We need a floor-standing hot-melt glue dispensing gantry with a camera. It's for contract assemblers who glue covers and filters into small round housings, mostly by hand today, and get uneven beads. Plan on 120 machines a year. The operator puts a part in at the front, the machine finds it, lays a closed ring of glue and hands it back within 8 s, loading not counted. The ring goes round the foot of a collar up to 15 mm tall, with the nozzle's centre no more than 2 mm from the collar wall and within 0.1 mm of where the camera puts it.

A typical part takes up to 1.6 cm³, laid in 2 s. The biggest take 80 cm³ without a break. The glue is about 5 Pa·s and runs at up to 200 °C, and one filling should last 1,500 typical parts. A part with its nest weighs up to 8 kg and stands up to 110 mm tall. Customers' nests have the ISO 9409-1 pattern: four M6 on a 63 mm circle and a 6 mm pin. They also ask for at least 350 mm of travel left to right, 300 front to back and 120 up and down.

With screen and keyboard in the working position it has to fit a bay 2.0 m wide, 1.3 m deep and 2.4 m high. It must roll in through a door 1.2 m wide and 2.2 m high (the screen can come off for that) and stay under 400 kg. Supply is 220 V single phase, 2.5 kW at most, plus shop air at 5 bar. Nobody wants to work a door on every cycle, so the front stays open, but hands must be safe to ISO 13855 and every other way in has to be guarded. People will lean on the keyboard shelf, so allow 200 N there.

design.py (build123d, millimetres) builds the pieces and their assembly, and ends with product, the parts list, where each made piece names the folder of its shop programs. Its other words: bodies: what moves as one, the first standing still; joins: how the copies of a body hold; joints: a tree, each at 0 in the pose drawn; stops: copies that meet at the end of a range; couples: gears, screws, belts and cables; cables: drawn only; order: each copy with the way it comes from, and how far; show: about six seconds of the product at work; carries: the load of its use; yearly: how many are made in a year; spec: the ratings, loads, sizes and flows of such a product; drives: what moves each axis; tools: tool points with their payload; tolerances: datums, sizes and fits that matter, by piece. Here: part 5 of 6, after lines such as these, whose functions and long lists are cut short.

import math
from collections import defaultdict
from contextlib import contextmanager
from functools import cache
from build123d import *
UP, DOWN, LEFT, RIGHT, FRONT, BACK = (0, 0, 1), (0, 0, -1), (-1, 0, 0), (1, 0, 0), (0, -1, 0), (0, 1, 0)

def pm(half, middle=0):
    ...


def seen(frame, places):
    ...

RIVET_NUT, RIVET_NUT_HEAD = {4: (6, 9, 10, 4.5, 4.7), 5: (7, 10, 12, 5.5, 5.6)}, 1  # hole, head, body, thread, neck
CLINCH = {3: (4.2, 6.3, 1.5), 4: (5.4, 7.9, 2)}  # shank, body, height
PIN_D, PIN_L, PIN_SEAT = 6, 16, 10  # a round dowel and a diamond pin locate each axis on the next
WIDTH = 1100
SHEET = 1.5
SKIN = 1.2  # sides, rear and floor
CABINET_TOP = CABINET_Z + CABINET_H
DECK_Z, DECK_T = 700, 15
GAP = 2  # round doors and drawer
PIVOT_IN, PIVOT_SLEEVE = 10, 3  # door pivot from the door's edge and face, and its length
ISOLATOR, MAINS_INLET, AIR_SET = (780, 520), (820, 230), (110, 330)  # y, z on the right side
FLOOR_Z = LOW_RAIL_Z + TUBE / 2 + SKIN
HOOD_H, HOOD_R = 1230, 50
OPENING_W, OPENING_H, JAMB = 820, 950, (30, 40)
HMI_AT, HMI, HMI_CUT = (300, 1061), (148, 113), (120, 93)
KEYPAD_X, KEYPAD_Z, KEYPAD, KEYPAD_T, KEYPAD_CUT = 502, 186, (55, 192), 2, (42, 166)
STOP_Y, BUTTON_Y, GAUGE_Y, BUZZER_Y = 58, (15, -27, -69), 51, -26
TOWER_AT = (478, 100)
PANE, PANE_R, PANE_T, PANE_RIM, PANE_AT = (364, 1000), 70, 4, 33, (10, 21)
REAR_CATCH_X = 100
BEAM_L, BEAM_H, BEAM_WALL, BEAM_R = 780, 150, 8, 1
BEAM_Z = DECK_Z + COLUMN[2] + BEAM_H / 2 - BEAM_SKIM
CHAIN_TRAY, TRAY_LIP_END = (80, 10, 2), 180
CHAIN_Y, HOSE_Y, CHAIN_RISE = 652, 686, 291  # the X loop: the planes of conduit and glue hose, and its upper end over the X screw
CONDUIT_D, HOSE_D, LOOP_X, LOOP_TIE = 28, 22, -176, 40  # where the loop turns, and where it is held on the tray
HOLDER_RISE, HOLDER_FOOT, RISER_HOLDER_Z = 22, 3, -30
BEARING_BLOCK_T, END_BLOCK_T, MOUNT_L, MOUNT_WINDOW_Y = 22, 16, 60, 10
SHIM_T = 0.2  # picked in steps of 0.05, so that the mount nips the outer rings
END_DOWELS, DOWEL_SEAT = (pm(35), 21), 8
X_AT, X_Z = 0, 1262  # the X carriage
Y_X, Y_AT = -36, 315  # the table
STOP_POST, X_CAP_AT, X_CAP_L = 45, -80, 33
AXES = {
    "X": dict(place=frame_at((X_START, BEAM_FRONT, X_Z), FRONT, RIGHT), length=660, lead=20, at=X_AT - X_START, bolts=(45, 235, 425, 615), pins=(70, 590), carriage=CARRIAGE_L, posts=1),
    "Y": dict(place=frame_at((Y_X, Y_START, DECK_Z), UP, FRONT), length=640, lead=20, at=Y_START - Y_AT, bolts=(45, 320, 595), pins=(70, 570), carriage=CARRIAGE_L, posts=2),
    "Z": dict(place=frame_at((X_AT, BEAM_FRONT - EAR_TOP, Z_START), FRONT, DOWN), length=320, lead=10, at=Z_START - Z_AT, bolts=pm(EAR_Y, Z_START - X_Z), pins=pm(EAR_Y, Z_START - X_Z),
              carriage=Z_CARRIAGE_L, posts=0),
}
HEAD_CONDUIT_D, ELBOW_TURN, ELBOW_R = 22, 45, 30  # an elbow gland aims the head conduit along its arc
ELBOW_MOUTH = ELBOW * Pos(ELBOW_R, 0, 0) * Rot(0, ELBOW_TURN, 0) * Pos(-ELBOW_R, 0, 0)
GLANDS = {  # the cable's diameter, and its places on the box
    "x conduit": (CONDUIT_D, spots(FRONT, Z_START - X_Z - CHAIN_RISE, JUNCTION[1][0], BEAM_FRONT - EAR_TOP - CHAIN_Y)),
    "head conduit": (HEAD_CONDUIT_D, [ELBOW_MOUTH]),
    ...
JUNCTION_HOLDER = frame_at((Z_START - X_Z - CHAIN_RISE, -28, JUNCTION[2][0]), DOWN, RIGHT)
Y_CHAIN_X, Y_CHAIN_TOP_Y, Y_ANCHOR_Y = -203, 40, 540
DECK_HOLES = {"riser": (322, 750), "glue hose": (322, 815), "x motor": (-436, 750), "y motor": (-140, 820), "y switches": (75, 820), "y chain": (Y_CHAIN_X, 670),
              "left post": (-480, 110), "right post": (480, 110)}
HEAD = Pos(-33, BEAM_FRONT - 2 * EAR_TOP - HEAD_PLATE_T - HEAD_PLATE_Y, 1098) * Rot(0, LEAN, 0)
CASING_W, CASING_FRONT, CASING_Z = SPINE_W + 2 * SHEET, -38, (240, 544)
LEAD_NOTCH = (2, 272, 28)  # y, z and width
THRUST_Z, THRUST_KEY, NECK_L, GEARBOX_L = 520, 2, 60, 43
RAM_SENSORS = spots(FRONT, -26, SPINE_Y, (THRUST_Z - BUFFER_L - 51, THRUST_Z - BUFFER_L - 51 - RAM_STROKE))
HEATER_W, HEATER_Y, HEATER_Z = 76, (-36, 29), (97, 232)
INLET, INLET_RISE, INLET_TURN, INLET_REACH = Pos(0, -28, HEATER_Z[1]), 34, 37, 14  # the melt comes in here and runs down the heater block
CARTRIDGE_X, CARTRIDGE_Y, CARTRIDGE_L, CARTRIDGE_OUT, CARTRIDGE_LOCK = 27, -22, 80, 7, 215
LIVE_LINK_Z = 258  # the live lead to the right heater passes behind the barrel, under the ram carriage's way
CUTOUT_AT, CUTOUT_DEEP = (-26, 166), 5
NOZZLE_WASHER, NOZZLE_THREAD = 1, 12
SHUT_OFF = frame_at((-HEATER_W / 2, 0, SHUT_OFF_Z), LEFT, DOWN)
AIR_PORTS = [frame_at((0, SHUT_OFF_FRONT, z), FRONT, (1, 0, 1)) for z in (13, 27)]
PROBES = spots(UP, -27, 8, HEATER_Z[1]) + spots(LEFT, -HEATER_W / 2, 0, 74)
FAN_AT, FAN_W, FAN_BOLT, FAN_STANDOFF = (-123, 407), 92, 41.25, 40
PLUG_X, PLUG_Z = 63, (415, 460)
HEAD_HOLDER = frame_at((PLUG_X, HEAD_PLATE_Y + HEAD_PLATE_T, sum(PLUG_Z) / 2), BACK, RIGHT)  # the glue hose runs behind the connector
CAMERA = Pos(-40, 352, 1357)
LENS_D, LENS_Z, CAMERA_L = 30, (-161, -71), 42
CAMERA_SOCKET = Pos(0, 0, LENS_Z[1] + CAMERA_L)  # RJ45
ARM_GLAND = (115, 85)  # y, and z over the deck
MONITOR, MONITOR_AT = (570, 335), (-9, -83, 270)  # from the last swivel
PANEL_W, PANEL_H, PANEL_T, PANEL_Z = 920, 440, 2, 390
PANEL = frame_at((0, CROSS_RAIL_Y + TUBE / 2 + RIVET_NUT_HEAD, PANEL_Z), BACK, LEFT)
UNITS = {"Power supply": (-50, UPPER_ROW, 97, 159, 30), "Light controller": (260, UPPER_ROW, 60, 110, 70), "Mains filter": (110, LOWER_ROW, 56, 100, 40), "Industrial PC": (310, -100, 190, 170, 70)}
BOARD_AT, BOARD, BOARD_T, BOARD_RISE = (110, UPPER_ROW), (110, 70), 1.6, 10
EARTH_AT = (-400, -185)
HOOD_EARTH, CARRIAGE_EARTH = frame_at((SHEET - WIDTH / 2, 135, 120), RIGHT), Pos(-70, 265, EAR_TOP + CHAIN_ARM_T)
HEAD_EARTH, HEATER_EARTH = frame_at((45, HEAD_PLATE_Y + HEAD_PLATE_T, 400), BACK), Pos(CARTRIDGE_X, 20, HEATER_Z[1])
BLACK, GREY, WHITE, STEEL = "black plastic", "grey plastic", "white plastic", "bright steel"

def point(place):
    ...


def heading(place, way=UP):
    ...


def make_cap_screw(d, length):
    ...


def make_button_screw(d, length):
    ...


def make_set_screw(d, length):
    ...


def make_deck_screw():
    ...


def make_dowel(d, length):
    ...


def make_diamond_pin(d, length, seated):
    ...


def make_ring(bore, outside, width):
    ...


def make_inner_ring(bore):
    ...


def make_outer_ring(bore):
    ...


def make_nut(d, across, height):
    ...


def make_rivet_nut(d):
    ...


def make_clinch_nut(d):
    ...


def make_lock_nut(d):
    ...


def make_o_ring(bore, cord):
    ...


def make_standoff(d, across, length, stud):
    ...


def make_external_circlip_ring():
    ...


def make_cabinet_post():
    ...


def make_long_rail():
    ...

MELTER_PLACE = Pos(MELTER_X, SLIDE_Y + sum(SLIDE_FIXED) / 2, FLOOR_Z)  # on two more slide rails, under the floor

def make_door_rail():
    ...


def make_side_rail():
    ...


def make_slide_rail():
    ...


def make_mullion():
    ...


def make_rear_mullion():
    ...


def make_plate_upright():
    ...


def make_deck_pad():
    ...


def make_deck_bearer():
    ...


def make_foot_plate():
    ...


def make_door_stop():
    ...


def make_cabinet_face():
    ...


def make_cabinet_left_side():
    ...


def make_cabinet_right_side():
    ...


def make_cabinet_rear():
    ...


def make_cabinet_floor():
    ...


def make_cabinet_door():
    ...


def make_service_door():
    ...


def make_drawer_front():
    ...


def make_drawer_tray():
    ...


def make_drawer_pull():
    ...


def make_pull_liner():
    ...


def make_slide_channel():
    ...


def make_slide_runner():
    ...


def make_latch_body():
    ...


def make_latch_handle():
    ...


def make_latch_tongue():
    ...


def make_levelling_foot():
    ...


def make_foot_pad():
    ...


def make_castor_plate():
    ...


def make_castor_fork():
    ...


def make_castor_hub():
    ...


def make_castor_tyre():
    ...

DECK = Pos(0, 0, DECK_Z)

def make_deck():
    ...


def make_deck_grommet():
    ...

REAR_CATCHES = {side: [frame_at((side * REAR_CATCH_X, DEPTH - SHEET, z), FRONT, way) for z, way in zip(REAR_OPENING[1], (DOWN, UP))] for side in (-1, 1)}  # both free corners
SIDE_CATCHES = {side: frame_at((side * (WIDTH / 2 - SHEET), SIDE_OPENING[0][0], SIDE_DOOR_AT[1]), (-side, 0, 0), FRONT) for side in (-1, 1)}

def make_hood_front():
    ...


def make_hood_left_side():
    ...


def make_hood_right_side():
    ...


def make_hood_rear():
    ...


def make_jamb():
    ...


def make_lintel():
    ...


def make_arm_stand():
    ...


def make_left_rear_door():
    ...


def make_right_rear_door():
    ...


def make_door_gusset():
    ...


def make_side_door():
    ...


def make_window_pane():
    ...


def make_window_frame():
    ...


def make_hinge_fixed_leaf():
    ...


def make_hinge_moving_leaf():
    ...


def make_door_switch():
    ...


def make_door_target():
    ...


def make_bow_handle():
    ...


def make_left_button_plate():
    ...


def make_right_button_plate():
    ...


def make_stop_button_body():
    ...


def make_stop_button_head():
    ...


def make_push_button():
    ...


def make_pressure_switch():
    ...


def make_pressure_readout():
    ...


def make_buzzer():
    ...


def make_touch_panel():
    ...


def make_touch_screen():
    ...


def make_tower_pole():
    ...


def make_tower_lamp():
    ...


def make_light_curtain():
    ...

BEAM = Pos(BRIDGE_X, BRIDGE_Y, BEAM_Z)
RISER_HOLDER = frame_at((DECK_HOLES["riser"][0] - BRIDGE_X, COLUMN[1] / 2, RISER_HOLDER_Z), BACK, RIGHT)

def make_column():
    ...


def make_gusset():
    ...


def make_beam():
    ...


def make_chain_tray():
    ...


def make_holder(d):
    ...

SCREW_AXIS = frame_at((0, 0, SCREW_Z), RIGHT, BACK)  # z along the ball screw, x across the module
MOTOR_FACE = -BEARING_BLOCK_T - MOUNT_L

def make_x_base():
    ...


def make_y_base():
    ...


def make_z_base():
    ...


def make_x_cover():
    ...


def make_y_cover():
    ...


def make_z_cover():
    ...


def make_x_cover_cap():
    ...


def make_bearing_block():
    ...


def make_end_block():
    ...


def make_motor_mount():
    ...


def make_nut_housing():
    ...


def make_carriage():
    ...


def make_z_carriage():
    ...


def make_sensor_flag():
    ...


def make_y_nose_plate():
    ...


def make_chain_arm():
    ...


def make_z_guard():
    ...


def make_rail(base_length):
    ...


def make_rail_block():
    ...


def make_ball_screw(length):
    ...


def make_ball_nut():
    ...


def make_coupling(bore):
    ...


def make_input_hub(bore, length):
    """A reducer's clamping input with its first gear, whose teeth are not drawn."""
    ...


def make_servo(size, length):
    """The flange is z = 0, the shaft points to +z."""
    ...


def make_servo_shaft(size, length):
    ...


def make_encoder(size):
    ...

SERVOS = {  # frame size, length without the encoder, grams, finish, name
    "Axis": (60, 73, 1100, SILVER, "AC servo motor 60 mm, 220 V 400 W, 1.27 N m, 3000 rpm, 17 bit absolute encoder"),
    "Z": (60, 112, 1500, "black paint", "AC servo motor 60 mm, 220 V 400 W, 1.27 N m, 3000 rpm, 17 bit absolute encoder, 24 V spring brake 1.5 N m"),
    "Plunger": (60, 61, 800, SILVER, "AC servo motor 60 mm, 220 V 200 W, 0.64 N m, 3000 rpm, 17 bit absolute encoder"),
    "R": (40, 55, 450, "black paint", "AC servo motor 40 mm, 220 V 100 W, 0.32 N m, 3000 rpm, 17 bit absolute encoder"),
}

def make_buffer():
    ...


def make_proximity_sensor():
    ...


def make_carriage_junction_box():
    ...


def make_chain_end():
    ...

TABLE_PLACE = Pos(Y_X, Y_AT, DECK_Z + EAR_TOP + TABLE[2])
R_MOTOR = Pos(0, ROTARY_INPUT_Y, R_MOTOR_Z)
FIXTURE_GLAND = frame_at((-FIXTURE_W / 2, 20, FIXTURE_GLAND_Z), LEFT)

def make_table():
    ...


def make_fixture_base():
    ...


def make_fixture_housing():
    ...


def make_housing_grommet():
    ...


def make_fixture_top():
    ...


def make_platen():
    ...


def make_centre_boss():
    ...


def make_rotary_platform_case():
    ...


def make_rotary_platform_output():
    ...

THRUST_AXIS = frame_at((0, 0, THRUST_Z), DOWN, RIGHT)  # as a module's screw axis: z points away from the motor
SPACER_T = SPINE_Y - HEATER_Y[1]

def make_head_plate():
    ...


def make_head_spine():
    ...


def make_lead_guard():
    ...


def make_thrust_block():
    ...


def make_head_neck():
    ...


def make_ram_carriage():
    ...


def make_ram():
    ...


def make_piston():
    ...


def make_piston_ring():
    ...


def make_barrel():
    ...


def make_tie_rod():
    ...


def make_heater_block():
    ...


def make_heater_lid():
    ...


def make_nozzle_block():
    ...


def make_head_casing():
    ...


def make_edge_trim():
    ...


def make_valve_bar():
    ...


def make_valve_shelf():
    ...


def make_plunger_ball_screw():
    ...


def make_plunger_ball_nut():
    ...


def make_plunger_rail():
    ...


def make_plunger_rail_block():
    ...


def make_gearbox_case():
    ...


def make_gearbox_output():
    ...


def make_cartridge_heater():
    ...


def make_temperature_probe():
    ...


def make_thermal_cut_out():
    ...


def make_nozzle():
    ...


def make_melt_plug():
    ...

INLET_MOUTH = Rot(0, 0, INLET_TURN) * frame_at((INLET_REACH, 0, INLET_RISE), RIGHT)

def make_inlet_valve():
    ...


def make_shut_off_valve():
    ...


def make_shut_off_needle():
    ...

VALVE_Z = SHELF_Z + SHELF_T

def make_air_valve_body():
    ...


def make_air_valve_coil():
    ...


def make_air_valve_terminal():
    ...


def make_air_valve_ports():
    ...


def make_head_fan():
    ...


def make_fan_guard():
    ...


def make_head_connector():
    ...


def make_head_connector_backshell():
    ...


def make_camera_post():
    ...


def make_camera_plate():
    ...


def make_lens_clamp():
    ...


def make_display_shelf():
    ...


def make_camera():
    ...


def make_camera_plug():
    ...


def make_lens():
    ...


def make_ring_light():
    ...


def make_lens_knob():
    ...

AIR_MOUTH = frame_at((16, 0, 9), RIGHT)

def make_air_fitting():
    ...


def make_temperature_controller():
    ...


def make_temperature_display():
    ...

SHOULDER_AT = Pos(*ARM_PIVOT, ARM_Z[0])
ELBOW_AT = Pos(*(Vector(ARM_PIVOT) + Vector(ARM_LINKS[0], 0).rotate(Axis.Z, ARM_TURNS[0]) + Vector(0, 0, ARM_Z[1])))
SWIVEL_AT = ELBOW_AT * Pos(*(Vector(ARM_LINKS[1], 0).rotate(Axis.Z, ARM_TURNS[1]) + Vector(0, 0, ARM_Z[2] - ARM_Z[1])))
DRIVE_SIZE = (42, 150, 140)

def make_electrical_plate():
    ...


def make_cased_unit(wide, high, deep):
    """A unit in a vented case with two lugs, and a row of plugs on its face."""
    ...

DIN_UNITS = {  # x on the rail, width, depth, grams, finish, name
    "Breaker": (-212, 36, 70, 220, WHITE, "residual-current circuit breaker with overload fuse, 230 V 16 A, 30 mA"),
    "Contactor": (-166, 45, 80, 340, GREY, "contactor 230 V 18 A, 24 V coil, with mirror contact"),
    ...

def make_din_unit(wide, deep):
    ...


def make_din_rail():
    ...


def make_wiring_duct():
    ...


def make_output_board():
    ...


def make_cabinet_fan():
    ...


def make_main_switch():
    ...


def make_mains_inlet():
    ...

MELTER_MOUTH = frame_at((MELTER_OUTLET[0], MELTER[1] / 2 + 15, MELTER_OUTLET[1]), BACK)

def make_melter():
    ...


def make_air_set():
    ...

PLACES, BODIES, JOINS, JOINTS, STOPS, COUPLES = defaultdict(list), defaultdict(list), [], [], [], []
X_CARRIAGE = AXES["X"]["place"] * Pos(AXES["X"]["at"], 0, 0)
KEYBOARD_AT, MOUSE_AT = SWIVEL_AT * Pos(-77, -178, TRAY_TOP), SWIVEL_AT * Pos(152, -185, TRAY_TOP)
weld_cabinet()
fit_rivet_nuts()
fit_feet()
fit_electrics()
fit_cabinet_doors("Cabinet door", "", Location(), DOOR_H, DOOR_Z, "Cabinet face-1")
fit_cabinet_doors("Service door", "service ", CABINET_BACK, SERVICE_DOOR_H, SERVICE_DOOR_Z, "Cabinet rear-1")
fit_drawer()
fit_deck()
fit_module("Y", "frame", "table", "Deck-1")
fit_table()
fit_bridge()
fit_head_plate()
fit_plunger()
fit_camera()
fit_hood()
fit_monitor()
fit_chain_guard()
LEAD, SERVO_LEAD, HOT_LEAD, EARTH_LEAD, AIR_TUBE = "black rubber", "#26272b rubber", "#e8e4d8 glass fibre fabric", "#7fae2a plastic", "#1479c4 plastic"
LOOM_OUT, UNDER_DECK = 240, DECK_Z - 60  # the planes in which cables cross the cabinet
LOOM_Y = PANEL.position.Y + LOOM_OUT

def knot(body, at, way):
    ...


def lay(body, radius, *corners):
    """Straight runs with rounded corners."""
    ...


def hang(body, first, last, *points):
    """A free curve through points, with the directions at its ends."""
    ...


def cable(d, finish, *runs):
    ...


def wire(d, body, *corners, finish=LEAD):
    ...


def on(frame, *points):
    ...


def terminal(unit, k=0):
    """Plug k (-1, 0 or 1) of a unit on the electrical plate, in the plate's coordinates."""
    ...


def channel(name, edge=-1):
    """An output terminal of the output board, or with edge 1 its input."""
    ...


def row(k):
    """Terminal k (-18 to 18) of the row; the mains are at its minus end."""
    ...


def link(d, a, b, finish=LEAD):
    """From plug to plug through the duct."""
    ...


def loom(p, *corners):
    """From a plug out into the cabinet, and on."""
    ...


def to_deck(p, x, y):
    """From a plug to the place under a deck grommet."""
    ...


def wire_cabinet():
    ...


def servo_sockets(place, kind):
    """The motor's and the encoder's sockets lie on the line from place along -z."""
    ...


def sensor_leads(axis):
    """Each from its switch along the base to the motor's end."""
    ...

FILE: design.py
def wire_fixed_axes():
    for axis, drive, way, switches in (("X", 0, BACK, "x motor"), ("Y", 1, LEFT, "y switches")):
        x, y = DECK_HOLES[f"{axis.lower()} motor"]
        for d, k, socket in servo_sockets(AXES[axis]["place"] * SCREW_AXIS * Pos(0, 0, MOTOR_FACE), "Axis"):
            p, u = socket.position + Vector(way) * 30, x - 5 + 9 * k
            bend = [(u, y, p.Z), (p.X, y - 40, p.Z)] if axis == "X" else [(u, y, p.Z + 12), p + (-40, 0, 6)]
            wire(d, "frame", *to_deck(terminal(drive, k), u, y), *bend, p, finish=SERVO_LEAD)
        x, y = DECK_HOLES[switches]
        for k, lead in enumerate(sensor_leads(axis)):
            u, v, z = x + 3.5 * k, y + 11, lead[1].Z
            way_round = [(u, v, z), (-475, v - 30, z), (-475, lead[1].Y, z)] if axis == "X" else [(u, v, z + 10), lead[1]]
            wire(3, "frame", *to_deck(row(6 + 3 * drive), u, v), *way_round, lead[0])


def wire_table():
    x, y = DECK_HOLES["y chain"]
    low, high, turn = DECK_Z + 17.5, TABLE_PLACE.position.Z + 17.5, Y_AT - 140
    head_y, r = Y_AT + Y_CHAIN_TOP_Y, (high - low) / 2

    def loop(u):
        return [knot("frame", (u, Y_ANCHOR_Y - 20, low), FRONT),
                *(knot("table", *k) for k in (((u, turn, low), FRONT), ((u, turn - r, low + r), UP), ((u, turn, high), BACK), ((u, head_y - 20, high), BACK)))]

    for _, k, socket in servo_sockets(TABLE_PLACE * R_MOTOR, "R"):  # a flat chain, 15 thick, with a 6 mm flexing lead in each half
        u, hole = x - 8 + 16 * k, (TABLE_PLACE * FIXTURE_GLAND).position + (0, 0, 3.5 - 7 * k)
        cable(15, LEAD, loop(u))
        cable(6, SERVO_LEAD, lay("frame", 24, *to_deck(terminal(2, k), u, y), (u, y, low + 6), (u, Y_ANCHOR_Y + 20, low + 6)), loop(u),
              hang("table", (1, 0.4, 0), RIGHT, (x + 24 + 5 * k, head_y + 10, high), (hole.X - 38, hole.Y + 8, high + 6 - 7 * k), hole - (4, 0, 0), hole + (10, 0, 0), socket.position - (20, 0, 0)))


def gland(name, k=0):
    """Where a cable enters the junction box."""
    return (AXES["Z"]["place"] * GLANDS[name][1][k]).position


LOOP_Z = (BEAM_Z + BEAM_H / 2 + CHAIN_TRAY[2] + HOLDER_RISE, X_Z + CHAIN_RISE)


def x_loop(y, end):
    """From the holder on the tray round to the carriage. Its upper run is longer than half of the way to the left, so it never pulls tight."""
    low, high = LOOP_Z
    r = (high - low) / 2
    return [knot("x carriage", *k) for k in (((LOOP_X, y, low), LEFT), ((LOOP_X - r, y, low + r), UP), ((LOOP_X, end[1], high), RIGHT), (end, RIGHT))]


def wire_x_conduit():
    (x, y), low, held = DECK_HOLES["riser"], LOOP_Z[0], (BEAM * RISER_HOLDER * Pos(0, 0, HOLDER_RISE)).position
    rise = [(x, y, DECK_Z + 100), (x, held.Y, held.Z - 150), (x, held.Y, low + 20), (x - 180, CHAIN_Y, low), (LOOP_TIE - 20, CHAIN_Y, low)]
    loop = x_loop(CHAIN_Y, tuple(gland("x conduit")))
    start, stud = on(PANEL, row(0), (*EARTH_AT, 12))
    way_up = [(x, LOOM_Y, 400), (x, y + 55, 560), (x, y, UNDER_DECK)]
    cable(CONDUIT_D, LEAD, lay("frame", 90, start, (start.X, LOOM_Y, start.Z), (x, LOOM_Y, start.Z), *way_up[1:], *rise), loop)
    cable(3, EARTH_LEAD, lay("frame", 90, stud, (stud.X, LOOM_Y, stud.Z), *way_up, *rise), loop)
    outlet, pass_x = Vector(WIDTH / 2 - SKIN - 44, *AIR_SET), PANEL_W / 2 + 18
    cable(6, AIR_TUBE, lay("frame", 90, outlet, (pass_x, outlet.Y, outlet.Z), (pass_x, LOOM_Y, outlet.Z), *way_up, *rise), loop)
    bond, lug = (AXES["Z"]["place"] * SCREW_AXIS * Pos(0, 0, MOTOR_FACE + 8)).position + (30, 0, 0), (X_CARRIAGE * CARRIAGE_EARTH * Pos(0, 0, 6)).position
    right, front = gland("earths"), gland("earths", 1)
    wire(3, "x carriage", right, right + (16, 0, 0), bond + (28, 0, 0), bond, finish=EARTH_LEAD)
    wire(3, "x carriage", front, (front.X, lug.Y - 18, front.Z), lug + (0, -18, 0), lug, finish=EARTH_LEAD)
    for drive in (3, 4):
        for k in (0, 1):
            link(5, terminal(drive, k), row(2 * drive + k - 17), SERVO_LEAD)
    for d, k, socket in servo_sockets(AXES["Z"]["place"] * SCREW_AXIS * Pos(0, 0, MOTOR_FACE), "Z"):
        p = socket.position + (-12, 30, 0)
        wire(d, "x carriage", p, (p.X, gland("z motor", k).Y, p.Z), gland("z motor", k), finish=SERVO_LEAD)
    for k, lead in enumerate(sensor_leads("Z")):
        p = gland("z switches", k)
        wire(3, "x carriage", lead[0], (lead[1].X, lead[1].Y, p.Z + 4 * (k - 1)), (lead[1].X, p.Y, p.Z + 4 * (k - 1)), p)


def lay_glue_hose():
    """A heated hose of 6 bore, 230 V 300 W, strapped to the riser and lying behind the conduits; its thin heated tail enters the casing with the leads."""
    (x, y), low, mouth = DECK_HOLES["glue hose"], LOOP_Z[0], (MELTER_PLACE * MELTER_MOUTH).position
    floor, held = FLOOR_Z + HOSE_D / 2 + 2, (AXES["Z"]["place"] * JUNCTION_HOLDER * Pos(0, 0, HOLDER_RISE)).position
    run = lay("frame", 75, mouth, mouth + (0, 50, 0), (x, mouth.Y + 160, floor), (x, y, floor), (x, y, DECK_Z + 100), (x, y - 63, 1100), (x, y - 63, low + 9), (x - 180, HOSE_Y, low), (LOOP_TIE - 20, HOSE_Y, low))
    hx, hy, hz = (HEAD_HOLDER * Pos(0, 0, HOLDER_RISE)).position
    down, (over, above, below, cuff) = heading(HEAD, DOWN), on(HEAD, (hx - 8, hy + 40, hz + 105), (hx, hy, hz + 15), (hx, hy, hz - 15), (hx, hy - 6, hz - 87))
    cable(HOSE_D, LEAD, run, x_loop(HOSE_Y, tuple(held + (12, 0, 0))), hang("x carriage", (0.6, 0, 0.8), (1, -0.3, 0), (62, held.Y, 1592), (178, held.Y - 18, 1664)),
          hang("head", (0.5, -0.6, -0.6), down, (256, 610, 1628), over, above), hang("head", down, down, below, cuff))
    inlet = HEAD * INLET * INLET_MOUTH
    cable(12, LEAD, hang("head", down, heading(inlet, DOWN), cuff, *on(HEAD, (hx - 2, 44, 300), (CASING_W / 2, LEAD_NOTCH[0] + 4, LEAD_NOTCH[1])), inlet.position))


def wire_head():
    plug = (PLUG_X, 25, PLUG_Z[1])
    into_plug, (socket, over) = heading(HEAD, DOWN), on(HEAD, plug, (PLUG_X - 14, 76, PLUG_Z[1] + 85))
    out_of_box = heading(AXES["Z"]["place"] * ELBOW_MOUTH)
    hose = hang("x carriage", out_of_box, (1, -0.1, 0), gland("head conduit"), (125, 636, 1697)), hang("head", (0.1, -1.3, -1), into_plug, over, socket)
    cable(HEAD_CONDUIT_D, LEAD, *hose)
    cable(3, EARTH_LEAD, *hose)
    cable(HEAD_CONDUIT_D + 1, BLACK, hose[1])  # a braided sleeve, where the conduit passes the casing's rear edge
    x, y, z = HEAD_EARTH.position
    wire(3, "head", *on(HEAD, (PLUG_X, 42, PLUG_Z[1]), (PLUG_X + 12, 42, 490), (PLUG_X + 12, y + 11, 490), (x - 5, y + 11, 470), (x - 5, y + 14, z), (x, y + 2, z)), finish=EARTH_LEAD)
    for d, k, at in servo_sockets(HEAD * THRUST_AXIS * Pos(0, 0, -BEARING_BLOCK_T - NECK_L - GEARBOX_L), "Plunger"):
        z, x = (HEAD.inverse() * at).position.Z, 10 - 8 * k
        wire(d - 1, "head", *on(HEAD, (x, 30, z), (x, 72, z), (x, 72, 530), (52 + 7 * k, 72, 505), (52 + 7 * k, 42, 492), (52 + 7 * k, 42, PLUG_Z[1])), finish=SERVO_LEAD)

    def shell(u, v):
        """From a pin of the connector into the casing."""
        return [(PLUG_X + u, 29 + v, PLUG_Z[0] - 82), (PLUG_X + u, 22 + v / 2, 272 - u), (37, 20 + v / 2, 270 - u)]

    def across(u, v):
        """And on behind the barrel."""
        return [*shell(u, v), (37, 24 + v / 2, 247 - u / 2), (-35, 24 + v / 2, 247 - u / 2)]

    def cartridge(side, pole):
        """Down to a heater's live (-1) or neutral (1) terminal."""
        return [(side * CARTRIDGE_X, CARTRIDGE_Y + 3.5 * pole, z) for z in (255, HEATER_Z[1] + CARTRIDGE_OUT)]

    wire(2, "head", *on(HEAD, *across(-7, 0), (-35, -8, 255), *cartridge(-1, 1)), finish=HOT_LEAD)
    wire(2, "head", *on(HEAD, *shell(-7, 0), (36, 8, 255), *cartridge(1, 1)), finish=HOT_LEAD)
    wire(3, "head", *on(HEAD, *shell(0, 0), (37, 20, 250), HEATER_EARTH.position + (0, 0, 2)), finish=EARTH_LEAD)
    (live, out), cut_out = pm(1.6, CUTOUT_AT[0] + 4.5), CUTOUT_AT[1] + 17.8  # the cut-out lies in the heaters' live lead
    wire(2, "head", *on(HEAD, *across(7, 0), (-36, -30, 243.5), (live, -33.5, 243.5), (live, -33.5, cut_out + 16), *((CUTOUT_AT[0] - 4.3, -33.5, cut_out + z) for z in (8, 0))), finish=HOT_LEAD)
    for way in (cartridge(-1, -1), [*((x, y, LIVE_LINK_Z) for x, y in ((-35, -22), (-35, 24), (33, 24), (33, -22))), *cartridge(1, -1)]):
        wire(2, "head", *on(HEAD, (CUTOUT_AT[0] + 4.3, -33.5, cut_out), (out, -33.5, cut_out + 30), (out, -33.5, 253), (-30, -32, 255), *way), finish=HOT_LEAD)
    wire(3, "head", *on(HEAD, *across(0, -7), (-27, 8, 256), (-27, 8, HEATER_Z[1] + 10)))
    for at in RAM_SENSORS:
        z = at.position.Z - 8
        wire(3, "head", *on(HEAD, *across(0, 7), (-37, 26, 280), (-37, 26, z - 10), (-30, 31, z - 10), (-30, 31, z)))
    # the bundle that hangs on the head's left
    port, tie = HEAD * Pos(-174, 0, VALVE_Z + 21), Vector(-56, 410, 1472)
    for k, at in enumerate(HEAD * SHUT_OFF * place * AIR_MOUTH * Pos(0, 0, -10) for place in AIR_PORTS[::-1]):
        a, p = Vector(-6, 0, 0) * k, at.position
        cable(6, AIR_TUBE, hang("head", heading(HEAD, LEFT), heading(at, DOWN), *on(port, (0, 0, 7 * k - 3)), (4, 420, 1622 + 7 * k), a + (-25, 418, 1575), a + (-24, 415, 1521), a + tie, a + (-84, 405, 1403),
                                a + (-123, 400, 1330), a + (-151, 395, 1252), a + (-143, 392, 1192 - 8 * k), (-108, p.Y, p.Z - 4), p))
    supply = lambda k: hang("x carriage", FRONT, FRONT, gland("head leads", k), (-45 - 6 * k, 486, 1558 + 8 * k))
    bow = lambda k: hang("x carriage", FRONT, FRONT, gland("head leads", k), (-44, 468, 1604 + 6 * k))  # pays out Z's stroke to the leads that run down the head
    cable(6, AIR_TUBE, supply(0), hang("head", (0, -0.5, 1), heading(HEAD, RIGHT), (-34, 446, 1596), (-2, 434, 1632), *on(port, (0, 18, 0))))
    ends = (on(CAMERA, (-15, 0, LENS_Z[0] - 7))[0], (HEAD * PROBES[1] * Pos(0, 0, 10)).position)
    for k, (p, swing) in enumerate(zip(ends, (-122, -143))):
        cable(5, LEAD, bow(2 + k), hang("head", (-0.4, 0, -1), RIGHT, tie + (-10, 8 * k, 4), (-108, 400, 1386), (swing, 390, 1300 - 35 * k), (swing + 20, p.Y + 6, p.Z + 28), p))
    cable(5, LEAD, bow(4), hang("head", (-0.4, 0, -1), RIGHT, tie + (-4, -8, 0), (-90, 385, 1395), (-88, 360, 1350), *on(CAMERA * CAMERA_SOCKET, (-14, 0, 9))))
    cable(4, LEAD, bow(5), hang("head", DOWN, FRONT, (-40, 428, 1590), (-30, 446, 1490), (-30, 442, 1430), *on(CAMERA, (10, 68, 50))))
    cable(4, LEAD, supply(1), hang("head", (0.5, -0.3, 1), heading(HEAD, RIGHT), (-16, 452, 1612), *on(HEAD, (-215, 16, VALVE_Z + 60), (-176, 8, VALVE_Z + 64))))
    cable(3, LEAD, bow(5), hang("head", (0.4, 0, -1), heading(HEAD, RIGHT), (-30, 430, 1585), *on(HEAD, (FAN_AT[0] - FAN_W / 2, -4, FAN_AT[1]))))


def from_post(side, k, plug):
    """From a plug, past the plate, over the drawer and up through a deck grommet behind a front post; k is its place in the grommet."""
    x, y, _ = Vector(DECK_HOLES["left post" if side < 0 else "right post"]) + Vector(13, 0).rotate(Axis.Z, 36 * k)
    return loom(plug, (x, LOOM_Y, 560), (x, 520, 560), (x, 520, CABINET_TOP - 26), (x, y, CABINET_TOP - 26)), x, y

def wire_hood():
    def feed(side, k, plug, d, *corners, finish=LEAD):
        run, x, y = from_post(side, k, plug)
        wire(d, "frame", *run, (x, y, corners[0][2]), *corners, finish=finish)

    back_of = lambda side, y, depth: (side * KEYPAD_X, depth - KEYPAD_T, DECK_Z + KEYPAD_Z + y)
    ahead = lambda p: [(p[0], p[1] + 30, p[2]), p]
    feed(1, 0, terminal("Safety relay", 1), 6, *ahead(back_of(1, STOP_Y, 45)))
    for k, (y, plug) in enumerate(zip(BUTTON_Y, (terminal("Guard relay", 1), row(7), terminal("Safety relay", 1)))):  # start, pause, reset
        feed(1, 7 + k, plug, 4, *ahead(back_of(1, y, 30)))
    feed(-1, 0, row(7), 4, *ahead(back_of(-1, GAUGE_Y, 35)))
    feed(-1, 2, channel("BUZZ"), 4, *ahead(back_of(-1, BUZZER_Y, 35)))
    p, outlet = back_of(-1, GAUGE_Y - 6, 35), Vector(WIDTH / 2 - SKIN - 44, AIR_SET[0] - 12, AIR_SET[1])
    run, x, y = from_post(-1, 7, row(0))
    wire(4, "frame", outlet, (460, outlet.Y, outlet.Z), (460, 520, 500), (x, 520, 500), *run[-2:], (x, y, p[2]), *ahead(p), finish=AIR_TUBE)
    for side in (-1, 1):
        feed(side, 5, terminal("Guard relay", 1), 5, *ahead((side * (OPENING_W / 2 + 18), SHEET + 58, DECK_Z + 70)))
    feed(-1, 4, Vector(*EARTH_AT, 8), 3, *[point(DECK * HOOD_EARTH * Pos(0, 0, z)) for z in (36, 8)], finish=EARTH_LEAD)
    for side in (-1, 1):
        feed(side, 1, terminal("Guard relay", 1), 4, *[point(DECK * SIDE_CATCHES[side] * Pos(13, 0, z)) for z in (45, 21)])
        x, y = DECK_HOLES["y motor" if side < 0 else "y switches"]
        for k, catch in enumerate(seen(DECK, REAR_CATCHES[side])):  # the upper one's lead runs round the opening
            u, v, p = x - 5 + 10 * k, y - 12, (catch * Pos(11, 0, 10)).position + (20 * side, 0, 0)
            out = side * (WIDTH / 2 - 35 if k else REAR_CATCH_X + 60)
            wire(4, "frame", *to_deck(terminal("Guard relay", 1), u, v), (u, v, DECK_Z + 24), (out, 905, DECK_Z + 14), (out, p.Y, DECK_Z + 50), (out, p.Y, p.Z), p)
    feed(1, 6, terminal("Industrial PC"), 6, *ahead((HMI_AT[0], 32, DECK_Z + HMI_AT[1])))
    for name in ("RED", "GREEN"):
        feed(1, 4, channel(name), 4, (*TOWER_AT, DECK_Z + HOOD_H - 80), (*TOWER_AT, DECK_Z + HOOD_H))
    shoulder, elbow, swivel = (place.position for place in (SHOULDER_AT, ELBOW_AT, SWIVEL_AT))
    for k, (plug, x_end, dip) in enumerate(((row(-13), -85, 0), (terminal("Industrial PC", -1), 90, -14))):
        run, x, y = from_post(1, 2 + k, plug)
        z, v, side = DECK_Z + ARM_GLAND[1] + 3.2 - 6.4 * k, ARM_GLAND[0], Vector(0, 7 * k, 0)
        cable(6, LEAD, lay("frame", 24, *run, (x, y, z), (WIDTH / 2 - 30, v, z), (WIDTH / 2 + 22, v, z)), [knot("frame", shoulder + (30 + 4 * k, -8, -42), UP)],
              hang("upper arm", (1, 0.3, 0.4), (1, 0.4, 0), shoulder + side + (52, 16, 2), elbow + side + (-40, -24, -38)),
              [knot("forearm", elbow + side + (34, -50, -16), (0.8, -0.4, 0.5)), knot("forearm", elbow + side + (84, -42, 2), (0.5, 0, 0.8))],
              hang("monitor", UP, UP, swivel + (-8 + 9 * k, 26, 40), swivel + (-8 + 9 * k, -30, 86 + dip), swivel + (0.55 * x_end, -52, 92 + dip / 2), swivel + (x_end, -68, MONITOR_AT[2] - MONITOR[1] / 2)))
    for place, back in ((KEYBOARD_AT, 65), (MOUSE_AT, 55)):
        p = place.position + (0, back, 7)
        cable(3, LEAD, hang("monitor", BACK, UP, p, (swivel.X + math.copysign(74, p.X - swivel.X), swivel.Y - 55, p.Z + 6), swivel + (math.copysign(40, p.X - swivel.X), -22, -30), swivel + (math.copysign(28, p.X - swivel.X), -26, 20),
                            swivel + (math.copysign(10, p.X - swivel.X), -36, 96), swivel + (math.copysign(10, p.X - swivel.X), -50, MONITOR_AT[2] - 115)))


wire_cabinet()
wire_fixed_axes()
wire_table()
wire_x_conduit()
lay_glue_hose()
wire_head()
wire_hood()


if __name__ == "__main__":
    assembly = Compound(children=[
        *[place * make_door_rail() for place in PLACES["Door rail"]],  # Door rail
        *[place * make_cabinet_post() for place in PLACES["Cabinet post"]],  # Cabinet post
        *[place * make_side_rail() for place in PLACES["Side rail"]],  # Side rail
        *[place * make_long_rail() for place in PLACES["Long rail"]],  # Long rail
        *[place * make_foot_plate() for place in PLACES["Foot plate"]],  # Foot plate
        *[place * make_nut(16, 24, 14.8) for place in PLACES["Weld nut"]],  # Weld nut
        *[place * make_deck_pad() for place in PLACES["Deck pad"]],  # Deck pad
        *[place * make_cabinet_floor() for place in PLACES["Cabinet floor"]],  # Cabinet floor
        *[place * make_mullion() for place in PLACES["Mullion"]],  # Mullion
        *[place * make_rear_mullion() for place in PLACES["Rear mullion"]],  # Rear mullion
        *[place * make_door_stop() for place in PLACES["Door stop"]],  # Door stop
        *[place * make_plate_upright() for place in PLACES["Plate upright"]],  # Plate upright
        *[place * make_deck_bearer() for place in PLACES["Deck bearer"]],  # Deck bearer
        *[place * make_slide_rail() for place in PLACES["Slide rail"]],  # Slide rail
        *[place * make_cabinet_left_side() for place in PLACES["Cabinet left side"]],  # Cabinet left side
        *[place * make_cabinet_right_side() for place in PLACES["Cabinet right side"]],  # Cabinet right side
        *[place * make_cabinet_rear() for place in PLACES["Cabinet rear"]],  # Cabinet rear
        *[place * make_cabinet_face() for place in PLACES["Cabinet face"]],  # Cabinet face
        *[place * make_rivet_nut(5) for place in PLACES["Rivet nut M5"]],  # Rivet nut M5
        *[place * make_rivet_nut(4) for place in PLACES["Rivet nut M4"]],  # Rivet nut M4
        *[place * make_castor_plate() for place in PLACES["Castor plate"]],  # Castor plate
        *[place * make_castor_fork() for place in PLACES["Castor fork"]],  # Castor fork
        *[place * make_castor_hub() for place in PLACES["Castor hub"]],  # Castor hub
        *[place * make_castor_tyre() for place in PLACES["Castor tyre"]],  # Castor tyre
        *[place * make_cap_screw(6, 10) for place in PLACES["Cap screw M6x10"]],  # Cap screw M6x10
        *[place * make_nut(16, 24, 8) for place in PLACES["Foot nut"]],  # Foot nut
        *[place * make_levelling_foot() for place in PLACES["Levelling foot"]],  # Levelling foot
        *[place * make_foot_pad() for place in PLACES["Foot pad"]],  # Foot pad
        *[place * make_electrical_plate() for place in PLACES["Electrical plate"]],  # Electrical plate
        *[place * make_clinch_nut(4) for place in PLACES["Clinch nut M4"]],  # Clinch nut M4
        *[place * make_clinch_nut(3) for place in PLACES["Clinch nut M3"]],  # Clinch nut M3
        *[place * make_cased_unit(*DRIVE_SIZE) for place in PLACES["Servo drive"]],  # Servo drive
        *[place * make_cap_screw(4, 6) for place in PLACES["Cap screw M4x6"]],  # Cap screw M4x6
        *[place * make_cased_unit(*UNITS["Power supply"][2:]) for place in PLACES["Power supply"]],  # Power supply
        *[place * make_cased_unit(*UNITS["Light controller"][2:]) for place in PLACES["Light controller"]],  # Light controller
        *[place * make_cased_unit(*UNITS["Mains filter"][2:]) for place in PLACES["Mains filter"]],  # Mains filter
        *[place * make_cased_unit(*UNITS["Industrial PC"][2:]) for place in PLACES["Industrial PC"]],  # Industrial PC
        *[place * make_wiring_duct() for place in PLACES["Wiring duct"]],  # Wiring duct
        *[place * make_button_screw(4, 6) for place in PLACES["Button screw M4x6"]],  # Button screw M4x6
        *[place * make_din_rail() for place in PLACES["DIN rail"]],  # DIN rail
        *[place * make_din_unit(*DIN_UNITS["Breaker"][1:3]) for place in PLACES["Breaker"]],  # Breaker
        *[place * make_din_unit(*DIN_UNITS["Contactor"][1:3]) for place in PLACES["Contactor"]],  # Contactor
        *[place * make_din_unit(*DIN_UNITS["Safety relay"][1:3]) for place in PLACES["Safety relay"]],  # Safety relay
        *[place * make_din_unit(*DIN_UNITS["Guard relay"][1:3]) for place in PLACES["Guard relay"]],  # Guard relay
        *[place * make_din_unit(*DIN_UNITS["Heater relay"][1:3]) for place in PLACES["Heater relay"]],  # Heater relay
        *[place * make_din_unit(*DIN_UNITS["Heater fuse"][1:3]) for place in PLACES["Heater fuse"]],  # Heater fuse
        *[place * make_din_unit(*DIN_UNITS["Melter fuse"][1:3]) for place in PLACES["Melter fuse"]],  # Melter fuse
        *[place * make_din_unit(*DIN_UNITS["Terminal row"][1:3]) for place in PLACES["Terminal row"]],  # Terminal row
        *[place * make_standoff(3, 5.5, BOARD_RISE, 4) for place in PLACES["Board standoff"]],  # Board standoff
        *[place * make_output_board() for place in PLACES["Output board"]],  # Output board
        *[place * make_cap_screw(3, 6) for place in PLACES["Cap screw M3x6"]],  # Cap screw M3x6
        *[place * make_button_screw(4, 10) for place in PLACES["Button screw M4x10"]],  # Button screw M4x10
        *[place * make_nut(4, 7, 3.2) for place in PLACES["Earth nut"]],  # Earth nut
        *[place * make_cap_screw(5, 16) for place in PLACES["Cap screw M5x16"]],  # Cap screw M5x16
        *[place * make_cabinet_fan() for place in PLACES["Cabinet fan"]],  # Cabinet fan
        *[place * make_button_screw(4, 12) for place in PLACES["Button screw M4x12"]],  # Button screw M4x12
        *[place * make_main_switch() for place in PLACES["Main switch"]],  # Main switch
        *[place * make_nut(22, 27, 5) for place in PLACES["Panel nut M22"]],  # Panel nut M22
        *[place * make_mains_inlet() for place in PLACES["Mains inlet"]],  # Mains inlet
        *[place * make_button_screw(3, 8) for place in PLACES["Button screw M3x8"]],  # Button screw M3x8
        *[place * make_nut(3, 5.5, 2.4) for place in PLACES["Inlet nut"]],  # Inlet nut
        *[place * make_air_set() for place in PLACES["Air set"]],  # Air set
        *[place * make_melter() for place in PLACES["Melter"]],  # Melter
        *[place * make_button_screw(4, 8) for place in PLACES["Button screw M4x8"]],  # Button screw M4x8
        *[place * make_ring(8.4, 14, GAP - RIVET_NUT_HEAD) for place in PLACES["Pivot washer"]],  # Pivot washer
        *[place * make_cabinet_door() for place in PLACES["Cabinet door"]],  # Cabinet door
        *[place * make_service_door() for place in PLACES["Service door"]],  # Service door
        *[place * make_ring(5.3, 8, PIVOT_SLEEVE) for place in PLACES["Pivot sleeve"]],  # Pivot sleeve
        *[place * make_button_screw(5, 16) for place in PLACES["Button screw M5x16"]],  # Button screw M5x16
        *[place * make_latch_body() for place in PLACES["Latch body"]],  # Latch body
        *[place * make_latch_handle() for place in PLACES["Latch handle"]],  # Latch handle
        *[place * make_latch_tongue() for place in PLACES["Latch tongue"]],  # Latch tongue
        *[place * make_button_screw(5, 10) for place in PLACES["Button screw M5x10"]],  # Button screw M5x10
        *[place * make_slide_channel() for place in PLACES["Slide channel"]],  # Slide channel
        *[place * make_slide_runner() for place in PLACES["Slide runner"]],  # Slide runner
        *[place * make_drawer_tray() for place in PLACES["Drawer tray"]],  # Drawer tray
        *[place * make_drawer_front() for place in PLACES["Drawer front"]],  # Drawer front
        *[place * make_drawer_pull() for place in PLACES["Drawer pull"]],  # Drawer pull
        *[place * make_pull_liner() for place in PLACES["Pull liner"]],  # Pull liner
        *[place * make_button_screw(3, 6) for place in PLACES["Button screw M3x6"]],  # Button screw M3x6
        *[place * make_deck() for place in PLACES["Deck"]],  # Deck
        *[place * make_column() for place in PLACES["Column"]],  # Column
        *[place * make_cap_screw(8, 30) for place in PLACES["Cap screw M8x30"]],  # Cap screw M8x30
        *[place * make_dowel(6, 24) for place in PLACES["Dowel 6x24"]],  # Dowel 6x24
        *[place * make_gusset() for place in PLACES["Gusset"]],  # Gusset
        *[place * make_cap_screw(6, 45) for place in PLACES["Cap screw M6x45"]],  # Cap screw M6x45
        *[place * make_cap_screw(6, 25) for place in PLACES["Cap screw M6x25"]],  # Cap screw M6x25
        *[place * make_deck_grommet() for place in PLACES["Deck grommet"]],  # Deck grommet
        *[place * make_deck_screw() for place in PLACES["Deck screw"]],  # Deck screw
        *[place * make_dowel(PIN_D, PIN_L) for place in PLACES["Dowel 6x16"]],  # Dowel 6x16
        *[place * make_diamond_pin(PIN_D, PIN_L, PIN_SEAT) for place in PLACES["Diamond pin 6x16"]],  # Diamond pin 6x16
        *[place * make_y_base() for place in PLACES["Y base"]],  # Y base
        *[place * make_cap_screw(6, 16) for place in PLACES["Cap screw M6x16"]],  # Cap screw M6x16
        *[place * make_rail(AXES["Y"]["length"]) for place in PLACES["Y rail"]],  # Y rail
        *[place * make_cap_screw(4, 16) for place in PLACES["Cap screw M4x16"]],  # Cap screw M4x16
        *[place * make_rail_block() for place in PLACES["Rail block"]],  # Rail block
        *[place * make_ball_screw(AXES["Y"]["length"]) for place in PLACES["Y ball screw"]],  # Y ball screw
        *[place * make_ball_nut() for place in PLACES["Y ball nut"]],  # Y ball nut
        *[place * make_nut_housing() for place in PLACES["Nut housing"]],  # Nut housing
        *[place * make_cap_screw(5, 20) for place in PLACES["Cap screw M5x20"]],  # Cap screw M5x20
        *[place * make_bearing_block() for place in PLACES["Bearing block"]],  # Bearing block
        *[place * make_inner_ring(12) for place in PLACES["Thrust 7001 inner ring"]],  # Thrust 7001 inner ring
        *[place * make_outer_ring(12) for place in PLACES["Thrust 7001 outer ring"]],  # Thrust 7001 outer ring
        *[place * make_ring(20, 27.9, SHIM_T) for place in PLACES["Shim 28"]],  # Shim 28
        *[place * make_lock_nut(12) for place in PLACES["Lock nut M12"]],  # Lock nut M12
        *[place * make_motor_mount() for place in PLACES["Motor mount"]],  # Motor mount
        *[place * make_cap_screw(5, 25) for place in PLACES["Cap screw M5x25"]],  # Cap screw M5x25
        *[place * make_coupling(10) for place in PLACES["Axis coupling"]],  # Axis coupling
        *[place * make_cap_screw(3, 10) for place in PLACES["Cap screw M3x10"]],  # Cap screw M3x10
        *[place * make_inner_ring(10) for place in PLACES["Floating bearing inner ring"]],  # Floating bearing inner ring
        *[place * make_outer_ring(10) for place in PLACES["Floating bearing outer ring"]],  # Floating bearing outer ring
        *[place * make_external_circlip_ring() for place in PLACES["Circlip"]],  # Circlip
        *[place * make_end_block() for place in PLACES["End block"]],  # End block
        *[place * make_dowel(4, 24) for place in PLACES["Dowel 4x24"]],  # Dowel 4x24
        *[place * make_diamond_pin(4, 24, DOWEL_SEAT) for place in PLACES["Diamond pin"]],  # Diamond pin
        *[place * make_buffer() for place in PLACES["Buffer"]],  # Buffer
        *[place * make_carriage() for place in PLACES["Carriage"]],  # Carriage
        *[place * make_cap_screw(4, 10) for place in PLACES["Cap screw M4x10"]],  # Cap screw M4x10
        *[place * make_servo(*SERVOS["Axis"][:2]) for place in PLACES["Axis servo"]],  # Axis servo
        *[place * make_encoder(SERVOS["Axis"][0]) for place in PLACES["Axis servo encoder"]],  # Axis servo encoder
        *[place * make_servo_shaft(*SERVOS["Axis"][:2]) for place in PLACES["Axis servo shaft"]],  # Axis servo shaft
        *[place * make_proximity_sensor() for place in PLACES["Proximity sensor"]],  # Proximity sensor
        *[place * make_cap_screw(3, 12) for place in PLACES["Cap screw M3x12"]],  # Cap screw M3x12
        *[place * make_sensor_flag() for place in PLACES["Sensor flag"]],  # Sensor flag
        *[place * make_y_cover() for place in PLACES["Y cover"]],  # Y cover
        *[place * make_y_nose_plate() for place in PLACES["Y nose plate"]],  # Y nose plate
        *[place * make_table() for place in PLACES["Table"]],  # Table
        *[place * make_chain_end() for place in PLACES["Chain end"]],  # Chain end
        *[place * make_fixture_base() for place in PLACES["Fixture base"]],  # Fixture base
        *[place * make_fixture_housing() for place in PLACES["Fixture housing"]],  # Fixture housing
        *[place * make_housing_grommet() for place in PLACES["Housing grommet"]],  # Housing grommet
        *[place * make_fixture_top() for place in PLACES["Fixture top"]],  # Fixture top
        *[place * make_rotary_platform_case() for place in PLACES["Rotary platform case"]],  # Rotary platform case
        *[place * make_rotary_platform_output() for place in PLACES["Rotary platform output"]],  # Rotary platform output
        *[place * make_input_hub(8, 23.8) for place in PLACES["Rotary platform pinion"]],  # Rotary platform pinion
        *[place * make_cap_screw(6, 40) for place in PLACES["Cap screw M6x40"]],  # Cap screw M6x40
        *[place * make_servo(*SERVOS["R"][:2]) for place in PLACES["R servo"]],  # R servo
        *[place * make_encoder(SERVOS["R"][0]) for place in PLACES["R servo encoder"]],  # R servo encoder
        *[place * make_servo_shaft(*SERVOS["R"][:2]) for place in PLACES["R servo shaft"]],  # R servo shaft
        *[place * make_cap_screw(4, 12) for place in PLACES["Cap screw M4x12"]],  # Cap screw M4x12
        *[place * make_cap_screw(6, 150) for place in PLACES["Cap screw M6x150"]],  # Cap screw M6x150
        *[place * make_platen() for place in PLACES["Platen"]],  # Platen
        *[place * make_cap_screw(4, 20) for place in PLACES["Cap screw M4x20"]],  # Cap screw M4x20
        *[place * make_centre_boss() for place in PLACES["Centre boss"]],  # Centre boss
        *[place * make_cap_screw(6, 22) for place in PLACES["Cap screw M6x22"]],  # Cap screw M6x22
        *[place * make_beam() for place in PLACES["Beam"]],  # Beam
        *[place * make_cap_screw(8, 25) for place in PLACES["Cap screw M8x25"]],  # Cap screw M8x25
        *[place * make_x_base() for place in PLACES["X base"]],  # X base
        *[place * make_rail(AXES["X"]["length"]) for place in PLACES["X rail"]],  # X rail
        *[place * make_ball_screw(AXES["X"]["length"]) for place in PLACES["X ball screw"]],  # X ball screw
        *[place * make_ball_nut() for place in PLACES["X ball nut"]],  # X ball nut
        *[place * make_standoff(5, 10, STOP_POST, 8) for place in PLACES["Stop post"]],  # Stop post
        *[place * make_x_cover() for place in PLACES["X cover"]],  # X cover
        *[place * make_chain_tray() for place in PLACES["Chain tray"]],  # Chain tray
        *[place * make_holder(CONDUIT_D) for place in PLACES["Conduit holder"]],  # Conduit holder
        *[place * make_holder(HOSE_D) for place in PLACES["Hose holder"]],  # Hose holder
        *[place * make_x_cover_cap() for place in PLACES["X cover cap"]],  # X cover cap
        *[place * make_z_base() for place in PLACES["Z base"]],  # Z base
        *[place * make_rail(AXES["Z"]["length"]) for place in PLACES["Z rail"]],  # Z rail
        *[place * make_ball_screw(AXES["Z"]["length"]) for place in PLACES["Z ball screw"]],  # Z ball screw
        *[place * make_ball_nut() for place in PLACES["Z ball nut"]],  # Z ball nut
        *[place * make_z_carriage() for place in PLACES["Z carriage"]],  # Z carriage
        *[place * make_servo(*SERVOS["Z"][:2]) for place in PLACES["Z servo"]],  # Z servo
        *[place * make_encoder(SERVOS["Z"][0]) for place in PLACES["Z servo encoder"]],  # Z servo encoder
        *[place * make_servo_shaft(*SERVOS["Z"][:2]) for place in PLACES["Z servo shaft"]],  # Z servo shaft
        *[place * make_z_cover() for place in PLACES["Z cover"]],  # Z cover
        *[place * make_chain_arm() for place in PLACES["Chain arm"]],  # Chain arm
        *[place * make_carriage_junction_box() for place in PLACES["Carriage junction box"]],  # Carriage junction box
        *[place * make_cap_screw(5, 12) for place in PLACES["Cap screw M5x12"]],  # Cap screw M5x12
        *[place * make_cap_screw(6, 12) for place in PLACES["Cap screw M6x12"]],  # Cap screw M6x12
        *[place * make_z_guard() for place in PLACES["Z guard"]],  # Z guard
        *[place * make_head_plate() for place in PLACES["Head plate"]],  # Head plate
        *[place * make_valve_bar() for place in PLACES["Valve bar"]],  # Valve bar
        *[place * make_valve_shelf() for place in PLACES["Valve shelf"]],  # Valve shelf
        *[place * make_cap_screw(4, 25) for place in PLACES["Cap screw M4x25"]],  # Cap screw M4x25
        *[place * make_air_valve_body() for place in PLACES["Air valve body"]],  # Air valve body
        *[place * make_air_valve_coil() for place in PLACES["Air valve coil"]],  # Air valve coil
        *[place * make_air_valve_terminal() for place in PLACES["Air valve terminal"]],  # Air valve terminal
        *[place * make_air_valve_ports() for place in PLACES["Air valve ports"]],  # Air valve ports
        *[place * make_head_connector() for place in PLACES["Head connector"]],  # Head connector
        *[place * make_head_connector_backshell() for place in PLACES["Head connector backshell"]],  # Head connector backshell
        *[place * make_camera_post() for place in PLACES["Camera post"]],  # Camera post
        *[place * make_dowel(6, 20) for place in PLACES["Dowel 6x20"]],  # Dowel 6x20
        *[place * make_head_spine() for place in PLACES["Head spine"]],  # Head spine
        *[place * make_lead_guard() for place in PLACES["Lead guard"]],  # Lead guard
        *[place * make_plunger_rail() for place in PLACES["Plunger rail"]],  # Plunger rail
        *[place * make_plunger_rail_block() for place in PLACES["Plunger rail block"]],  # Plunger rail block
        *[place * make_ram_carriage() for place in PLACES["Ram carriage"]],  # Ram carriage
        *[place * make_cap_screw(5, 8) for place in PLACES["Cap screw M5x8"]],  # Cap screw M5x8
        *[place * make_plunger_ball_screw() for place in PLACES["Plunger ball screw"]],  # Plunger ball screw
        *[place * make_plunger_ball_nut() for place in PLACES["Plunger ball nut"]],  # Plunger ball nut
        *[place * make_thrust_block() for place in PLACES["Thrust block"]],  # Thrust block
        *[place * make_inner_ring(10) for place in PLACES["Thrust 7000 inner ring"]],  # Thrust 7000 inner ring
        *[place * make_outer_ring(10) for place in PLACES["Thrust 7000 outer ring"]],  # Thrust 7000 outer ring
        *[place * make_ring(19, 25.9, SHIM_T) for place in PLACES["Shim 26"]],  # Shim 26
        *[place * make_lock_nut(10) for place in PLACES["Lock nut M10"]],  # Lock nut M10
        *[place * make_head_neck() for place in PLACES["Head neck"]],  # Head neck
        *[place * make_coupling(8) for place in PLACES["Plunger coupling"]],  # Plunger coupling
        *[place * make_gearbox_case() for place in PLACES["Gearbox case"]],  # Gearbox case
        *[place * make_gearbox_output() for place in PLACES["Gearbox output"]],  # Gearbox output
        *[place * make_input_hub(14, 27.8) for place in PLACES["Gearbox sun"]],  # Gearbox sun
        *[place * make_servo(*SERVOS["Plunger"][:2]) for place in PLACES["Plunger servo"]],  # Plunger servo
        *[place * make_encoder(SERVOS["Plunger"][0]) for place in PLACES["Plunger servo encoder"]],  # Plunger servo encoder
        *[place * make_servo_shaft(*SERVOS["Plunger"][:2]) for place in PLACES["Plunger servo shaft"]],  # Plunger servo shaft
        *[place * make_cap_screw(5, 60) for place in PLACES["Cap screw M5x60"]],  # Cap screw M5x60
        *[place * make_ram() for place in PLACES["Ram"]],  # Ram
        *[place * make_set_screw(5, 8) for place in PLACES["Set screw M5x8"]],  # Set screw M5x8
        *[place * make_piston() for place in PLACES["Piston"]],  # Piston
        *[place * make_piston_ring() for place in PLACES["Piston ring"]],  # Piston ring
        *[place * make_heater_block() for place in PLACES["Heater block"]],  # Heater block
        *[place * make_inlet_valve() for place in PLACES["Inlet valve"]],  # Inlet valve
        *[place * make_tie_rod() for place in PLACES["Tie rod"]],  # Tie rod
        *[place * make_cap_screw(6, 30) for place in PLACES["Cap screw M6x30"]],  # Cap screw M6x30
        *[place * make_ring(5.5, 14, SPACER_T) for place in PLACES["Thermal spacer"]],  # Thermal spacer
        *[place * make_dowel(8, 30) for place in PLACES["Dowel 8x30"]],  # Dowel 8x30
        *[place * make_cartridge_heater() for place in PLACES["Cartridge heater"]],  # Cartridge heater
        *[place * make_set_screw(4, 6) for place in PLACES["Set screw M4x6"]],  # Set screw M4x6
        *[place * make_thermal_cut_out() for place in PLACES["Thermal cut-out"]],  # Thermal cut-out
        *[place * make_heater_lid() for place in PLACES["Heater lid"]],  # Heater lid
        *[place * make_barrel() for place in PLACES["Barrel"]],  # Barrel
        *[place * make_o_ring(30, 2) for place in PLACES["Barrel seal"]],  # Barrel seal
        *[place * make_set_screw(4, 20) for place in PLACES["Set screw M4x20"]],  # Set screw M4x20
        *[place * make_o_ring(8, 1.5) for place in PLACES["Feed seal"]],  # Feed seal
        *[place * make_nozzle_block() for place in PLACES["Nozzle block"]],  # Nozzle block
        *[place * make_cap_screw(5, 30) for place in PLACES["Cap screw M5x30"]],  # Cap screw M5x30
        *[place * make_melt_plug() for place in PLACES["Melt plug"]],  # Melt plug
        *[place * make_shut_off_valve() for place in PLACES["Shut-off valve"]],  # Shut-off valve
        *[place * make_shut_off_needle() for place in PLACES["Shut-off needle"]],  # Shut-off needle
        *[place * make_temperature_probe() for place in PLACES["Temperature probe"]],  # Temperature probe
        *[place * make_ring(8.2, 11.5, NOZZLE_WASHER) for place in PLACES["Nozzle washer"]],  # Nozzle washer
        *[place * make_nozzle() for place in PLACES["Nozzle"]],  # Nozzle
        *[place * make_head_casing() for place in PLACES["Head casing"]],  # Head casing
        *[place * make_edge_trim() for place in PLACES["Edge trim"]],  # Edge trim
        *[place * make_standoff(4, 7, FAN_STANDOFF, 8) for place in PLACES["Fan standoff"]],  # Fan standoff
        *[place * make_head_fan() for place in PLACES["Head fan"]],  # Head fan
        *[place * make_fan_guard() for place in PLACES["Fan guard"]],  # Fan guard
        *[place * make_cap_screw(4, 35) for place in PLACES["Cap screw M4x35"]],  # Cap screw M4x35
        *[place * make_camera_plate() for place in PLACES["Camera plate"]],  # Camera plate
        *[place * make_lens_clamp() for place in PLACES["Lens clamp"]],  # Lens clamp
        *[place * make_air_fitting() for place in PLACES["Air fitting"]],  # Air fitting
        *[place * make_lens() for place in PLACES["Lens"]],  # Lens
        *[place * make_lens_knob() for place in PLACES["Lens knob"]],  # Lens knob
        *[place * make_camera() for place in PLACES["Camera"]],  # Camera
        *[place * make_camera_plug() for place in PLACES["Camera plug"]],  # Camera plug
        *[place * make_ring_light() for place in PLACES["Ring light"]],  # Ring light
        *[place * make_display_shelf() for place in PLACES["Display shelf"]],  # Display shelf
        *[place * make_temperature_controller() for place in PLACES["Temperature controller"]],  # Temperature controller
        *[place * make_temperature_display() for place in PLACES["Temperature display"]],  # Temperature display
        *[place * make_button_screw(4, 16) for place in PLACES["Button screw M4x16"]],  # Button screw M4x16
        *[place * make_hood_front() for place in PLACES["Hood front"]],  # Hood front
        *[place * make_jamb() for place in PLACES["Jamb"]],  # Jamb
        *[place * make_lintel() for place in PLACES["Lintel"]],  # Lintel
        *[place * make_hood_left_side() for place in PLACES["Hood left side"]],  # Hood left side
        *[place * make_hood_right_side() for place in PLACES["Hood right side"]],  # Hood right side
        *[place * make_arm_stand() for place in PLACES["Arm stand"]],  # Arm stand
        *[place * make_hood_rear() for place in PLACES["Hood rear"]],  # Hood rear
        *[place * make_left_rear_door() for place in PLACES["Left rear door"]],  # Left rear door
        *[place * make_hinge_fixed_leaf() for place in PLACES["Hinge fixed leaf"]],  # Hinge fixed leaf
        *[place * make_hinge_moving_leaf() for place in PLACES["Hinge moving leaf"]],  # Hinge moving leaf
        *[place * make_door_gusset() for place in PLACES["Door gusset"]],  # Door gusset
        *[place * make_side_door() for place in PLACES["Side door"]],  # Side door
        *[place * make_right_rear_door() for place in PLACES["Right rear door"]],  # Right rear door
        *[place * make_bow_handle() for place in PLACES["Bow handle"]],  # Bow handle
        *[place * make_door_target() for place in PLACES["Door target"]],  # Door target
        *[place * make_door_switch() for place in PLACES["Door switch"]],  # Door switch
        *[place * make_ring(3, CLINCH[3][0], SHEET + PANE_T) for place in PLACES["Pane standoff"]],  # Pane standoff
        *[place * make_window_pane() for place in PLACES["Window pane"]],  # Window pane
        *[place * make_window_frame() for place in PLACES["Window frame"]],  # Window frame
        *[place * make_light_curtain() for place in PLACES["Light curtain"]],  # Light curtain
        *[place * make_left_button_plate() for place in PLACES["Left button plate"]],  # Left button plate

        *[place * make_pressure_switch() for place in PLACES["Pressure switch"]],  # Pressure switch
        *[place * make_pressure_readout() for place in PLACES["Pressure readout"]],  # Pressure readout
        *[place * make_buzzer() for place in PLACES["Buzzer"]],  # Buzzer
        *[place * make_right_button_plate() for place in PLACES["Right button plate"]],  # Right button plate
        *[place * make_stop_button_body() for place in PLACES["Stop button body"]],  # Stop button body
        *[place * make_stop_button_head() for place in PLACES["Stop button head"]],  # Stop button head
        *[place * make_push_button() for place in PLACES["Push button"]],  # Push button
        *[place * make_nut(19, 22, 3) for place in PLACES["Panel nut M19"]],  # Panel nut M19
        *[place * make_touch_panel() for place in PLACES["Touch panel"]],  # Touch panel
        *[place * make_touch_screen() for place in PLACES["Touch screen"]],  # Touch screen
        *[place * make_tower_pole() for place in PLACES["Tower pole"]],  # Tower pole
        *[place * make_tower_lamp() for place in PLACES["Tower lamp"]],  # Tower lamp
